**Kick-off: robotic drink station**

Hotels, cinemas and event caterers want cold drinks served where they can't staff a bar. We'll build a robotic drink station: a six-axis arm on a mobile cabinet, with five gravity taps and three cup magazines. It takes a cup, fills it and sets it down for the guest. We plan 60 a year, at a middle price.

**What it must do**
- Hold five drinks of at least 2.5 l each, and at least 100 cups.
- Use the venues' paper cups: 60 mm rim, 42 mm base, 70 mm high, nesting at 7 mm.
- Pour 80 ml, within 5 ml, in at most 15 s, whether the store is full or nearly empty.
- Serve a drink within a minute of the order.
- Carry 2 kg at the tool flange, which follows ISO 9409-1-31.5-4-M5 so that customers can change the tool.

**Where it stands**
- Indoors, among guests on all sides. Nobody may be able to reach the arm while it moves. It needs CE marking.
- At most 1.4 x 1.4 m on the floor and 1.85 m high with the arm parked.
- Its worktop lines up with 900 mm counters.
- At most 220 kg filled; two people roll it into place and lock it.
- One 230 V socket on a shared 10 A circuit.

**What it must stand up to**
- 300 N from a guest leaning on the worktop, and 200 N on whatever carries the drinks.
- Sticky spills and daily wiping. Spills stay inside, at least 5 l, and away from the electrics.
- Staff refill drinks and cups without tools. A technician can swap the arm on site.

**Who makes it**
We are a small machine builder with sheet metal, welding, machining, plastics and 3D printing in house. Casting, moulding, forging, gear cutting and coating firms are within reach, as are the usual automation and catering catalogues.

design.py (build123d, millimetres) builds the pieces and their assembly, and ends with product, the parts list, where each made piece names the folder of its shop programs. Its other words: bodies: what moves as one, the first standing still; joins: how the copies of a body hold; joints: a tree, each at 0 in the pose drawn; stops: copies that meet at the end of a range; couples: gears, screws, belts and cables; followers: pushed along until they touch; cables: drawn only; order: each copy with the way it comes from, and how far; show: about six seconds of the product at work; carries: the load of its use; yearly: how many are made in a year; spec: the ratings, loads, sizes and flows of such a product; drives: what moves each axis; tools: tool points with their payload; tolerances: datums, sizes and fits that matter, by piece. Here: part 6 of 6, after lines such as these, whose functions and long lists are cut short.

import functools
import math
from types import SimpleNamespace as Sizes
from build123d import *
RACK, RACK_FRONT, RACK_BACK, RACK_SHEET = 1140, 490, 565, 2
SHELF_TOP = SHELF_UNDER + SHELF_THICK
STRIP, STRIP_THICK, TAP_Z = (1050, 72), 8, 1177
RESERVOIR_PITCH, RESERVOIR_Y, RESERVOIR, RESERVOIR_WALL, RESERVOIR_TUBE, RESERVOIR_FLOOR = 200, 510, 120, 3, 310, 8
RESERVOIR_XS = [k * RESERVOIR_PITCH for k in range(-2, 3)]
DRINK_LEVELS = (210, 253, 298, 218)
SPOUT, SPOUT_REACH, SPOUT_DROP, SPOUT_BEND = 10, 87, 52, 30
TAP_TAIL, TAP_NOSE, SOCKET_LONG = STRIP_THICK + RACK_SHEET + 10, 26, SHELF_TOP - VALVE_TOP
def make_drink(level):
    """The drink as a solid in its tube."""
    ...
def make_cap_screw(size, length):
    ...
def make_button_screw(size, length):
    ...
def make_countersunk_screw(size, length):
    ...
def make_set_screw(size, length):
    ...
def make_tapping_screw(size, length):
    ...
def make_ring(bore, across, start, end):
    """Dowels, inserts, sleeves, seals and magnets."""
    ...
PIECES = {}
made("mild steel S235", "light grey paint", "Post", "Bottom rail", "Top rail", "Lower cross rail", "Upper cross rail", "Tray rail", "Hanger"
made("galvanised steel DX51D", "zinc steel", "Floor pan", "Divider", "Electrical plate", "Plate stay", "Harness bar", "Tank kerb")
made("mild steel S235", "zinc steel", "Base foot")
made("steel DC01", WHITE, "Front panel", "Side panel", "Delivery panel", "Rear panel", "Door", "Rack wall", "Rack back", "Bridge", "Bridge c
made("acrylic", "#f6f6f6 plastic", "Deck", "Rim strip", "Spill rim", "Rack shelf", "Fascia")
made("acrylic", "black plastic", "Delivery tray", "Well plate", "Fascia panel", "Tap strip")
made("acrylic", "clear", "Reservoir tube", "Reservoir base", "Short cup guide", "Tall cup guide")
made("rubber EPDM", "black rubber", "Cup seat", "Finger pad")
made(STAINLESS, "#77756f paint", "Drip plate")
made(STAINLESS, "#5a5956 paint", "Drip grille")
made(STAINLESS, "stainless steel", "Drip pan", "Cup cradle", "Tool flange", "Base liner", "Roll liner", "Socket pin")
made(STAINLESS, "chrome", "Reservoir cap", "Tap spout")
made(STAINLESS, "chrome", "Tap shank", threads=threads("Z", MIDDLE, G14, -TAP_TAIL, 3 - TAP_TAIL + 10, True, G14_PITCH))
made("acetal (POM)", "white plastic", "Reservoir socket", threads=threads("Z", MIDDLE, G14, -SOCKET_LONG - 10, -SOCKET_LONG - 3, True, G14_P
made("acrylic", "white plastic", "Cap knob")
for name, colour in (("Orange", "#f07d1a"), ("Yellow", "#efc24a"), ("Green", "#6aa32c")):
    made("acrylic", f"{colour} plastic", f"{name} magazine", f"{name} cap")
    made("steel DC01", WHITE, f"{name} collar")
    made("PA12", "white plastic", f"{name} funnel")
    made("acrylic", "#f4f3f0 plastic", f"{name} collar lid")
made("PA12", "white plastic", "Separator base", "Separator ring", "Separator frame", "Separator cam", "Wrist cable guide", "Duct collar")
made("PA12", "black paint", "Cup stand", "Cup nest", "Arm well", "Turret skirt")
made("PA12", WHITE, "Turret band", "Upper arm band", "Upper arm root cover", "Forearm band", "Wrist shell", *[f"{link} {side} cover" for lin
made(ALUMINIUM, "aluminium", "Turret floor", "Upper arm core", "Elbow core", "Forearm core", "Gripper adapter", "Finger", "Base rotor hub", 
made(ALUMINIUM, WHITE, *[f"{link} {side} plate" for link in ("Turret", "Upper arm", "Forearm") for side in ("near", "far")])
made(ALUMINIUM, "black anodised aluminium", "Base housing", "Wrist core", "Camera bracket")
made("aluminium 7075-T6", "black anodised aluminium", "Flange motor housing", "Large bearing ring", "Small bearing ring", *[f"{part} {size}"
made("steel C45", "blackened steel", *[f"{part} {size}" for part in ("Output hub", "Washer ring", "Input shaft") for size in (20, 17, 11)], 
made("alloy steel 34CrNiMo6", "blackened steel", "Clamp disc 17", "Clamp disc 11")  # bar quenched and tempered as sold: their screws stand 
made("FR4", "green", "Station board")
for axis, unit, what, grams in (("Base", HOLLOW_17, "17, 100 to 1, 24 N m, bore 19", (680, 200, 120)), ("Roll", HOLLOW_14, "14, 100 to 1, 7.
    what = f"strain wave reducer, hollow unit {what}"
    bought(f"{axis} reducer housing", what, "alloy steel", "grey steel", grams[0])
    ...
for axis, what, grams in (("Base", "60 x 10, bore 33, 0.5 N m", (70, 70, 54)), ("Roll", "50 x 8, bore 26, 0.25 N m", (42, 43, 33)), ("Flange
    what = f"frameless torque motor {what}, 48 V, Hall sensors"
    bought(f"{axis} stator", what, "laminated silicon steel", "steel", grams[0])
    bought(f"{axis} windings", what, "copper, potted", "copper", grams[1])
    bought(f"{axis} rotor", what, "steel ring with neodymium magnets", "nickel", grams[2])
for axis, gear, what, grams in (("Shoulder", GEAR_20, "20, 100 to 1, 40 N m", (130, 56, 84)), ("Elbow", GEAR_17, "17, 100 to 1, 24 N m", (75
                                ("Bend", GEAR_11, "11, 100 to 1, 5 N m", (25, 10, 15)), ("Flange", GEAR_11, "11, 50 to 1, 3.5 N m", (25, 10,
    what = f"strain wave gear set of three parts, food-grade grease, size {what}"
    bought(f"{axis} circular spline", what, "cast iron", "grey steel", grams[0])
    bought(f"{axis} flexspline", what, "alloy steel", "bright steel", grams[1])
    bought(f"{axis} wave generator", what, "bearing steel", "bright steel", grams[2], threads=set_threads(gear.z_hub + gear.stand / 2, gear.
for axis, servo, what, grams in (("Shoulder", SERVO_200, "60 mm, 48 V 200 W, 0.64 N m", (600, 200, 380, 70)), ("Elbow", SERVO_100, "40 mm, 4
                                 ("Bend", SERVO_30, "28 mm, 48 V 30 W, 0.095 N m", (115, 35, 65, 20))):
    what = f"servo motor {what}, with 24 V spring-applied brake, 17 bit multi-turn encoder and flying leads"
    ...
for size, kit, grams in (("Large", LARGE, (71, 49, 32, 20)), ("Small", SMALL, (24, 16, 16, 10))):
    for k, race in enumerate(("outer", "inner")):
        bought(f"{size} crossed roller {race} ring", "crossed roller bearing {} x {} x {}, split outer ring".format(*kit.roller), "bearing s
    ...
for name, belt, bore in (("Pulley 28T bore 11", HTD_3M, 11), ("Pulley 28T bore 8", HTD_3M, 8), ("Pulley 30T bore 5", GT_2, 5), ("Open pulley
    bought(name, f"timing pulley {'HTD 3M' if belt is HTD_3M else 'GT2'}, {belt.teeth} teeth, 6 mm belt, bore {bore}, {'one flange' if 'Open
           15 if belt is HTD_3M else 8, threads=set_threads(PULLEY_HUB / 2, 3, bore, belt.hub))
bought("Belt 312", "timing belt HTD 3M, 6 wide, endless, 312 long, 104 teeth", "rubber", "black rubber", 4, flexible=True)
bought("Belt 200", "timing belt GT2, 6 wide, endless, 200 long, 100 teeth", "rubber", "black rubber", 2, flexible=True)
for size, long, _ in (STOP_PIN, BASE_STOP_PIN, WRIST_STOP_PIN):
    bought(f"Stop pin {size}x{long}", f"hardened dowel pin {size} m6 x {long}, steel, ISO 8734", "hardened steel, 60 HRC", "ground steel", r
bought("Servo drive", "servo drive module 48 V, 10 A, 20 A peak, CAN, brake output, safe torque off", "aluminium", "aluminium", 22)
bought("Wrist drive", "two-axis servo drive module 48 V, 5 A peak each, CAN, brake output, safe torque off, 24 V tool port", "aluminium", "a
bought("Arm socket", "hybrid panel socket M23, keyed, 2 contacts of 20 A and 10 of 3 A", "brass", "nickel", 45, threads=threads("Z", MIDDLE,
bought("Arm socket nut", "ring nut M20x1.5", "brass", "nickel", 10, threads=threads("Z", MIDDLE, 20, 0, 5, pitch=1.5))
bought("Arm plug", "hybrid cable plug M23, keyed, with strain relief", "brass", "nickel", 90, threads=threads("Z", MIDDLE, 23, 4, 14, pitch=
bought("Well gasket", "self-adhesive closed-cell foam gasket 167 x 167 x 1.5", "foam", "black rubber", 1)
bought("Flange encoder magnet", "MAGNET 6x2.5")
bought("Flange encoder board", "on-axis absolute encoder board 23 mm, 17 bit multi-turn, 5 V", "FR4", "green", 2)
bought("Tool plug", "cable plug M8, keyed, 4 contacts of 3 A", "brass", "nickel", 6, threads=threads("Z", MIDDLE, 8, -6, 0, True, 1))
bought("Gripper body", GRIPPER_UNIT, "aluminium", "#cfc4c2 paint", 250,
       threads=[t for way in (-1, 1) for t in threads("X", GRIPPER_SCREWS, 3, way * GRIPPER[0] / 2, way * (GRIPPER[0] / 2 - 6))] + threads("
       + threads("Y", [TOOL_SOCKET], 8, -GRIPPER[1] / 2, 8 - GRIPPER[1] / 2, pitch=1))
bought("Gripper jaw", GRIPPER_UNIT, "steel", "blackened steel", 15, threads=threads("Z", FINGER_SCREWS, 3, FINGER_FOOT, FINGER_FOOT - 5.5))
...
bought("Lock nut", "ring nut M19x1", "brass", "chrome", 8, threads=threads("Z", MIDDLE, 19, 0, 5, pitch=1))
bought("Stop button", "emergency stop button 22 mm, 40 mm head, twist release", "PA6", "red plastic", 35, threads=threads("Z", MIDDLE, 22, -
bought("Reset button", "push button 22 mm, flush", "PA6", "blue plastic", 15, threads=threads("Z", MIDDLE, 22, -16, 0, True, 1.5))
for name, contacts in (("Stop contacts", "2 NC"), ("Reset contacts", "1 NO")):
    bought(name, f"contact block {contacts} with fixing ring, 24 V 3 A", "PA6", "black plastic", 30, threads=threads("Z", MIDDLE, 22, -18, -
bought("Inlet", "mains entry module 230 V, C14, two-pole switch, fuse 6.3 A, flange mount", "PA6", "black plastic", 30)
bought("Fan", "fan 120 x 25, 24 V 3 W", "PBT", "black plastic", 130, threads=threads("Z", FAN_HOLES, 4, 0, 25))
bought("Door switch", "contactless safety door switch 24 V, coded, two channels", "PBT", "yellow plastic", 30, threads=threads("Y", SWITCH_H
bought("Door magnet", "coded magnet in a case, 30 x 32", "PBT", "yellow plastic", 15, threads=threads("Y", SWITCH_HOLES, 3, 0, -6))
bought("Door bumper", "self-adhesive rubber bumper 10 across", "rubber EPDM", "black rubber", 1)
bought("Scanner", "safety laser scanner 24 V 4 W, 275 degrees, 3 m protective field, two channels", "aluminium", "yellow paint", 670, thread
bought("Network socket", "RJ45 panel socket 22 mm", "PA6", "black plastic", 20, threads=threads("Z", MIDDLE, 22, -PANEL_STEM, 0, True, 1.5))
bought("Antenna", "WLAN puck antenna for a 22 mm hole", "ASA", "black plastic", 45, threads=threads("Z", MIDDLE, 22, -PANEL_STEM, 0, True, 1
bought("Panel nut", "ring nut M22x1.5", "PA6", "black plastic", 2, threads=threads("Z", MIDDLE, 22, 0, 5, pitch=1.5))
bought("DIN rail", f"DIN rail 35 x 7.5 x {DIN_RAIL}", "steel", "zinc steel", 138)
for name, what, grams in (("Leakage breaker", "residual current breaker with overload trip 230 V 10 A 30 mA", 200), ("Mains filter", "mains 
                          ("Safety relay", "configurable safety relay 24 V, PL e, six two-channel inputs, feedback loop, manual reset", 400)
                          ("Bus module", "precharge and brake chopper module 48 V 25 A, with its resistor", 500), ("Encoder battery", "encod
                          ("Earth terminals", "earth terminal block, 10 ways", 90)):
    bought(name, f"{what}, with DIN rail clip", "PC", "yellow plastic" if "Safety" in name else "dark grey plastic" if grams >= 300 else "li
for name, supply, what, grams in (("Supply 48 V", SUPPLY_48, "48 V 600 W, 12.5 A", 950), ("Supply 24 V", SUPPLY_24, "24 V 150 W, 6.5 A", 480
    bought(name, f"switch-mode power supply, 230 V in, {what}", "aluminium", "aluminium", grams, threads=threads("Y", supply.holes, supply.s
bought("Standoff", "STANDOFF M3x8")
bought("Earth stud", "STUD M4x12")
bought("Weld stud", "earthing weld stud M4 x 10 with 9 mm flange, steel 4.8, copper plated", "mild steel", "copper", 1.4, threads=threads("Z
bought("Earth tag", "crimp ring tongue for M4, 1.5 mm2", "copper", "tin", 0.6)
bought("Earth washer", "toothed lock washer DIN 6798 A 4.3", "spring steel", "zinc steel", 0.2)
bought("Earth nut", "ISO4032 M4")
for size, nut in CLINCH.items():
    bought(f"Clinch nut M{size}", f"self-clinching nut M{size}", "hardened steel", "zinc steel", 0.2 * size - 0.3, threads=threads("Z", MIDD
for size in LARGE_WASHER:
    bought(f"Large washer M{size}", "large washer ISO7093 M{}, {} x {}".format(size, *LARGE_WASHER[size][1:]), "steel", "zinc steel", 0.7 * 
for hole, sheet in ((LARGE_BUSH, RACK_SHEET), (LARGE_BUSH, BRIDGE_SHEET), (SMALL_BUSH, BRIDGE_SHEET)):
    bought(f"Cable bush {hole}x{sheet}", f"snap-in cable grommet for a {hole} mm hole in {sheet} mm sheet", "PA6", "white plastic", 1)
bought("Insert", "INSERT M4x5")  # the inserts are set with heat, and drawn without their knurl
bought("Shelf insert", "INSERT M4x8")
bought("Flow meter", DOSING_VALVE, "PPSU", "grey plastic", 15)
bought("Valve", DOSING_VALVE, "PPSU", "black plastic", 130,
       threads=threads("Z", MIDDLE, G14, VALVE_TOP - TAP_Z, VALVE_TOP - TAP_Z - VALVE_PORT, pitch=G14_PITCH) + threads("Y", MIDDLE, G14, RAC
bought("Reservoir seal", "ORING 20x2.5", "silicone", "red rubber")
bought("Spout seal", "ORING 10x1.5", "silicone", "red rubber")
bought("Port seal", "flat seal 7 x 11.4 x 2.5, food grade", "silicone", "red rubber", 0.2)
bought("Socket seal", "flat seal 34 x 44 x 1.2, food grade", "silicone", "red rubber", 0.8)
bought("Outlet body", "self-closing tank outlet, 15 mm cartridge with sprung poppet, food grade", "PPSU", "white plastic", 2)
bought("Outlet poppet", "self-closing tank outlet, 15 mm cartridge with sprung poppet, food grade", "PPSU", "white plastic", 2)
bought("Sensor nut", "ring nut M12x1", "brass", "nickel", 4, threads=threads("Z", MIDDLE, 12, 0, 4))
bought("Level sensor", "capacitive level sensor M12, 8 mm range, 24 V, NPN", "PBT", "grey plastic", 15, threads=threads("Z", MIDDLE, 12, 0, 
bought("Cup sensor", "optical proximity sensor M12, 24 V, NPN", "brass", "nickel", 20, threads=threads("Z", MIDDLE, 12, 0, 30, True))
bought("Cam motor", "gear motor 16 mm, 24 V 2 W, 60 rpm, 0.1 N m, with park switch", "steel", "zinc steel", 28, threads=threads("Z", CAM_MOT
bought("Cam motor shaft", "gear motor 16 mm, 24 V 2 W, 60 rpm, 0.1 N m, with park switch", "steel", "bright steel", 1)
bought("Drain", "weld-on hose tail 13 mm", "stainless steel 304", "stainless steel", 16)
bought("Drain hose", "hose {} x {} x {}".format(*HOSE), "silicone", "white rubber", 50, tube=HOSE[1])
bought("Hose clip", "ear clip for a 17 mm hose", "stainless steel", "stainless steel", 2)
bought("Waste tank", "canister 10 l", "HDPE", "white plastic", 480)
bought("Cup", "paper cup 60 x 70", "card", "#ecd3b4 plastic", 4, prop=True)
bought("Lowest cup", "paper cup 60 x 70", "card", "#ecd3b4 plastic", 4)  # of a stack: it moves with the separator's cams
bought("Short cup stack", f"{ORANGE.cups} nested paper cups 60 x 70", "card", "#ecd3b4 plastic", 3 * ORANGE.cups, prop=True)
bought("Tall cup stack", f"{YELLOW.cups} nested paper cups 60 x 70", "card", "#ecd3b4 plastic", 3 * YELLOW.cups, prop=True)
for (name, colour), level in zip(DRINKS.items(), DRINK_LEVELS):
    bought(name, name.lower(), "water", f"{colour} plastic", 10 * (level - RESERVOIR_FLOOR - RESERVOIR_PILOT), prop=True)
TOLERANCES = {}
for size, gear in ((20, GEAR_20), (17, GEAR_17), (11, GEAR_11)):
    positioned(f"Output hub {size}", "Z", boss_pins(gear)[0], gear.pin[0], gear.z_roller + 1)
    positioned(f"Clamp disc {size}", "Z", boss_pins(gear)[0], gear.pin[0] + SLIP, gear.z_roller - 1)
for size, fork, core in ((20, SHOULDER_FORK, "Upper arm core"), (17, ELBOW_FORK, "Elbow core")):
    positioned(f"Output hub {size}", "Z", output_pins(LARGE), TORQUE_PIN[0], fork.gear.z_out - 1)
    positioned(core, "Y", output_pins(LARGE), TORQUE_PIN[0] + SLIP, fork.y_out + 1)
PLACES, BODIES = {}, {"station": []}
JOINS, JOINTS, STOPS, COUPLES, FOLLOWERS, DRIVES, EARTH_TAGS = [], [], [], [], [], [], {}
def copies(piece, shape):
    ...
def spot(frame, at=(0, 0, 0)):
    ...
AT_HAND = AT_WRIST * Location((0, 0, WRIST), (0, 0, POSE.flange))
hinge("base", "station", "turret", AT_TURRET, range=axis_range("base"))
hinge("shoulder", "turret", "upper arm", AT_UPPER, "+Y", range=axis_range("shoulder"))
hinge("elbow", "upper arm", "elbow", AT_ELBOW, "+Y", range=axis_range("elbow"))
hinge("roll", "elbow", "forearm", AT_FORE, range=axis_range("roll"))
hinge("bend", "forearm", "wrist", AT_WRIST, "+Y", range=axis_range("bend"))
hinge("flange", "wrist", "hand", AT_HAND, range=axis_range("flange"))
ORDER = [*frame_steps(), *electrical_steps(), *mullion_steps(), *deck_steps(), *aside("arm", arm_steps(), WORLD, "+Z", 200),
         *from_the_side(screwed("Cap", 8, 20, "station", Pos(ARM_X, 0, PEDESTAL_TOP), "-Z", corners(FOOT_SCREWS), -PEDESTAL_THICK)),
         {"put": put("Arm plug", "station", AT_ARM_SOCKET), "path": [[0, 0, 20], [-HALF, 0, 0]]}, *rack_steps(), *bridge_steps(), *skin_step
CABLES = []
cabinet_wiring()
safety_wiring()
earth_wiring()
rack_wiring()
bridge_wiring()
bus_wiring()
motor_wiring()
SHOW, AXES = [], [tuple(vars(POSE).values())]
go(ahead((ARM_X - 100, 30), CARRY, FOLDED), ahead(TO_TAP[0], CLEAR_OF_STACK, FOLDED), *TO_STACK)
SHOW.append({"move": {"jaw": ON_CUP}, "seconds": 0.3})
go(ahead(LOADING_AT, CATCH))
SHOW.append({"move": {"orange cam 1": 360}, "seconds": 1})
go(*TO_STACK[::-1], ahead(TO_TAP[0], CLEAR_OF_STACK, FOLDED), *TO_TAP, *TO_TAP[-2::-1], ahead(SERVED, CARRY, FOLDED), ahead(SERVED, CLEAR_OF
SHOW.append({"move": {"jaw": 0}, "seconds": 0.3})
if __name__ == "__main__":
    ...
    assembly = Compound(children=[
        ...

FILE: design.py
        *copies("Orange drink", make_drink(DRINK_LEVELS[1])),  # Orange drink
        *copies("Apple drink", make_drink(DRINK_LEVELS[2])),  # Apple drink
        *copies("Tomato drink", make_drink(DRINK_LEVELS[3])),  # Tomato drink
        *copies("Button screw M2.5x12", make_button_screw(2.5, 12)),  # Button screw M2.5x12
        *copies("Button screw M2.5x6", make_button_screw(2.5, 6)),  # Button screw M2.5x6
        *copies("Button screw M3x10", make_button_screw(3, 10)),  # Button screw M3x10
        *copies("Button screw M3x5", make_button_screw(3, 5)),  # Button screw M3x5
        *copies("Button screw M3x6", make_button_screw(3, 6)),  # Button screw M3x6
        *copies("Button screw M3x8", make_button_screw(3, 8)),  # Button screw M3x8
        *copies("Button screw M4x10", make_button_screw(4, 10)),  # Button screw M4x10
        *copies("Button screw M4x12", make_button_screw(4, 12)),  # Button screw M4x12
        *copies("Button screw M4x14", make_button_screw(4, 14)),  # Button screw M4x14
        *copies("Button screw M4x18", make_button_screw(4, 18)),  # Button screw M4x18
        *copies("Button screw M4x6", make_button_screw(4, 6)),  # Button screw M4x6
        *copies("Button screw M4x8", make_button_screw(4, 8)),  # Button screw M4x8
        *copies("Button screw M5x14", make_button_screw(5, 14)),  # Button screw M5x14
        *copies("Button screw M5x16", make_button_screw(5, 16)),  # Button screw M5x16
        *copies("Button screw M5x18", make_button_screw(5, 18)),  # Button screw M5x18
        *copies("Button screw M5x8", make_button_screw(5, 8)),  # Button screw M5x8
        *copies("Cap screw M2.5x16", make_cap_screw(2.5, 16)),  # Cap screw M2.5x16
        *copies("Cap screw M2.5x20", make_cap_screw(2.5, 20)),  # Cap screw M2.5x20
        *copies("Cap screw M2.5x8", make_cap_screw(2.5, 8)),  # Cap screw M2.5x8
        *copies("Cap screw M2x10", make_cap_screw(2, 10)),  # Cap screw M2x10
        *copies("Cap screw M2x6", make_cap_screw(2, 6)),  # Cap screw M2x6
        *copies("Cap screw M2x8", make_cap_screw(2, 8)),  # Cap screw M2x8
        *copies("Cap screw M3x12", make_cap_screw(3, 12)),  # Cap screw M3x12
        *copies("Cap screw M3x14", make_cap_screw(3, 14)),  # Cap screw M3x14
        *copies("Cap screw M3x16", make_cap_screw(3, 16)),  # Cap screw M3x16
        *copies("Cap screw M3x20", make_cap_screw(3, 20)),  # Cap screw M3x20
        *copies("Cap screw M3x22", make_cap_screw(3, 22)),  # Cap screw M3x22
        *copies("Cap screw M3x25", make_cap_screw(3, 25)),  # Cap screw M3x25
        *copies("Cap screw M3x8", make_cap_screw(3, 8)),  # Cap screw M3x8
        *copies("Cap screw M4x12", make_cap_screw(4, 12)),  # Cap screw M4x12
        *copies("Cap screw M4x16", make_cap_screw(4, 16)),  # Cap screw M4x16
        *copies("Cap screw M4x18", make_cap_screw(4, 18)),  # Cap screw M4x18
        *copies("Cap screw M5x16", make_cap_screw(5, 16)),  # Cap screw M5x16
        *copies("Cap screw M6x12", make_cap_screw(6, 12)),  # Cap screw M6x12
        *copies("Cap screw M8x20", make_cap_screw(8, 20)),  # Cap screw M8x20
        *copies("Countersunk screw M2.5x8", make_countersunk_screw(2.5, 8)),  # Countersunk screw M2.5x8
        *copies("Countersunk screw M5x10", make_countersunk_screw(5, 10)),  # Countersunk screw M5x10
        *copies("Dowel 2.5x12", make_ring(0, 2.5, 0, 12)),  # Dowel 2.5x12
        *copies("Dowel 2x8", make_ring(0, 2, 0, 8)),  # Dowel 2x8
        *copies("Dowel 3x12", make_ring(0, 3, 0, 12)),  # Dowel 3x12
        *copies("Dowel 4x10", make_ring(0, 4, 0, 10)),  # Dowel 4x10
        *copies("Dowel 4x12", make_ring(0, 4, 0, 12)),  # Dowel 4x12
        *copies("Dowel 5x10", make_ring(0, 5, 0, 10)),  # Dowel 5x10
        *copies("Dowel 6x16", make_ring(0, 6, 0, 16)),  # Dowel 6x16
        *copies("Set screw M2x3", make_set_screw(2, 3)),  # Set screw M2x3
        *copies("Set screw M3x4", make_set_screw(3, 4)),  # Set screw M3x4
        *copies("Set screw M3x5", make_set_screw(3, 5)),  # Set screw M3x5
        *copies("Set screw M3x6", make_set_screw(3, 6)),  # Set screw M3x6
        *copies("Tapping screw 2.9x13", make_tapping_screw(2.9, 13)),  # Tapping screw 2.9x13
        *copies("Tapping screw 2.9x16", make_tapping_screw(2.9, 16)),  # Tapping screw 2.9x16
        *copies("Tapping screw 2.9x9.5", make_tapping_screw(2.9, 9.5)),  # Tapping screw 2.9x9.5
        *copies("Tapping screw 4.2x13", make_tapping_screw(4.2, 13)),  # Tapping screw 4.2x13
        *copies("Tapping screw 4.2x25", make_tapping_screw(4.2, 25)),  # Tapping screw 4.2x25
    ])

product = {
    "name": "Robotic drink station",
    "yearly": 60,

    "pieces": PIECES,
    "bodies": BODIES,
    "joins": JOINS,
    "joints": JOINTS,
    "stops": STOPS,
    "couples": COUPLES,
    "followers": FOLLOWERS,
    "drives": DRIVES,
    "tolerances": TOLERANCES,
    "tools": [{"on": "Tool flange-1", "at": spot(AT_HAND), "payload_kg": 2}],  # radius and load are rated at the flange
    # 230 V, 3.6 A: inlet with switch and 6.3 A fuse, leakage breaker, filter, both supplies (brown, blue).
    #   Earth (green) runs from the inlet to a terminal block, and from there to the filter, to both supplies and to a stud on plate, frame and each panel; each door has a loop from its panel.
    #   Arm, rack and bridge carry 48 V at most.
    # 48 V, 12.5 A: supply, two contactors in series, bus module (precharge and brake chopper), arm socket, and on through the arm (red, black; 1.5 mm2 each).
    #   The drivers sit at their motors: a board under the stators of base and roll, a servo drive beside the motors of shoulder and elbow, and the wrist drive for bend and flange.
    #   Peak currents of axes 1 to 6: 9, 14, 8, 5, 3 and 3 A. Only short leads carry them (orange, with encoder and brake cores; phases of 0.75, 0.5, 0.25 and 0.25 mm2 for axes 2, 3, 5 and 6).
    #   The flange's encoder board has a lead of its own from the wrist drive (grey: 5 V, 3.6 V and data).
    # 24 V, 6.5 A: controller 1.3 A, safety relay, scanners and coils 0.9 A, brakes 0.8 A, gripper and camera 2.1 A at most, fan 0.13 A, station board 1.1 A at most.
    #   Purple, from the controller: 24 V for the drivers' logic and the tool (0.5 mm2), and five cores of 0.05 mm2: CAN, the camera's Ethernet pair, and 3.6 V from the encoder battery,
    #   which keeps the turn counts of all six encoders. The tool's lead (white) goes on from the wrist drive. Orders come in by network socket or antenna (blue); USB goes to the station board.
    #   Yellow, from the safety relay: both channels of safe torque off, and the brakes' 24 V (0.25 mm2 each).
    #   Two stop buttons (grey), two door switches and two scanners (yellow) open the safety relay. It tells the controller (grey), which has 0.3 s to bring the axes to rest; then it drops both contactors,
    #   safe torque off, the brakes and the station board with its valves. The contactors' mirror contacts (white) must have closed before it starts again.
    #   The scanners' field reaches 2 m beyond the arm: it stands while anyone is there, and goes on when the field is clear. After a stop button or a door, the reset button (grey) must be pressed.
    #   The station board switches five valves of 0.21 A (red, black) and three cam motors of 0.09 A (white, the third lead for the park switch that ends each turn).
    #   It shuts a valve on the count of its flow meter (blue), and reads the level sensors of five reservoirs and the waste tank (grey) and three cup sensors (white), of three cores each.
    "cables": CABLES,
    "order": ORDER,
    "show": SHOW,
    "carries": [{"on": ["Deck-1"], "newtons": 300}, {"on": ["Rack shelf-1"], "newtons": 200}],
    "spec": {
        "grams": 180000,
        "volts": 230,
        "watts": 750,
        "flows": [{"of": "water", "bar": 0.05, "in": [RESERVOIR_XS[-1], RESERVOIR_Y, SHELF_TOP + 14], "out": [RESERVOIR_XS[-1], RACK_FRONT - STRIP_THICK - TAP_NOSE + 4 - SPOUT_REACH, TAP_Z - SPOUT_DROP + 3], "bore": 5}],
    },
}
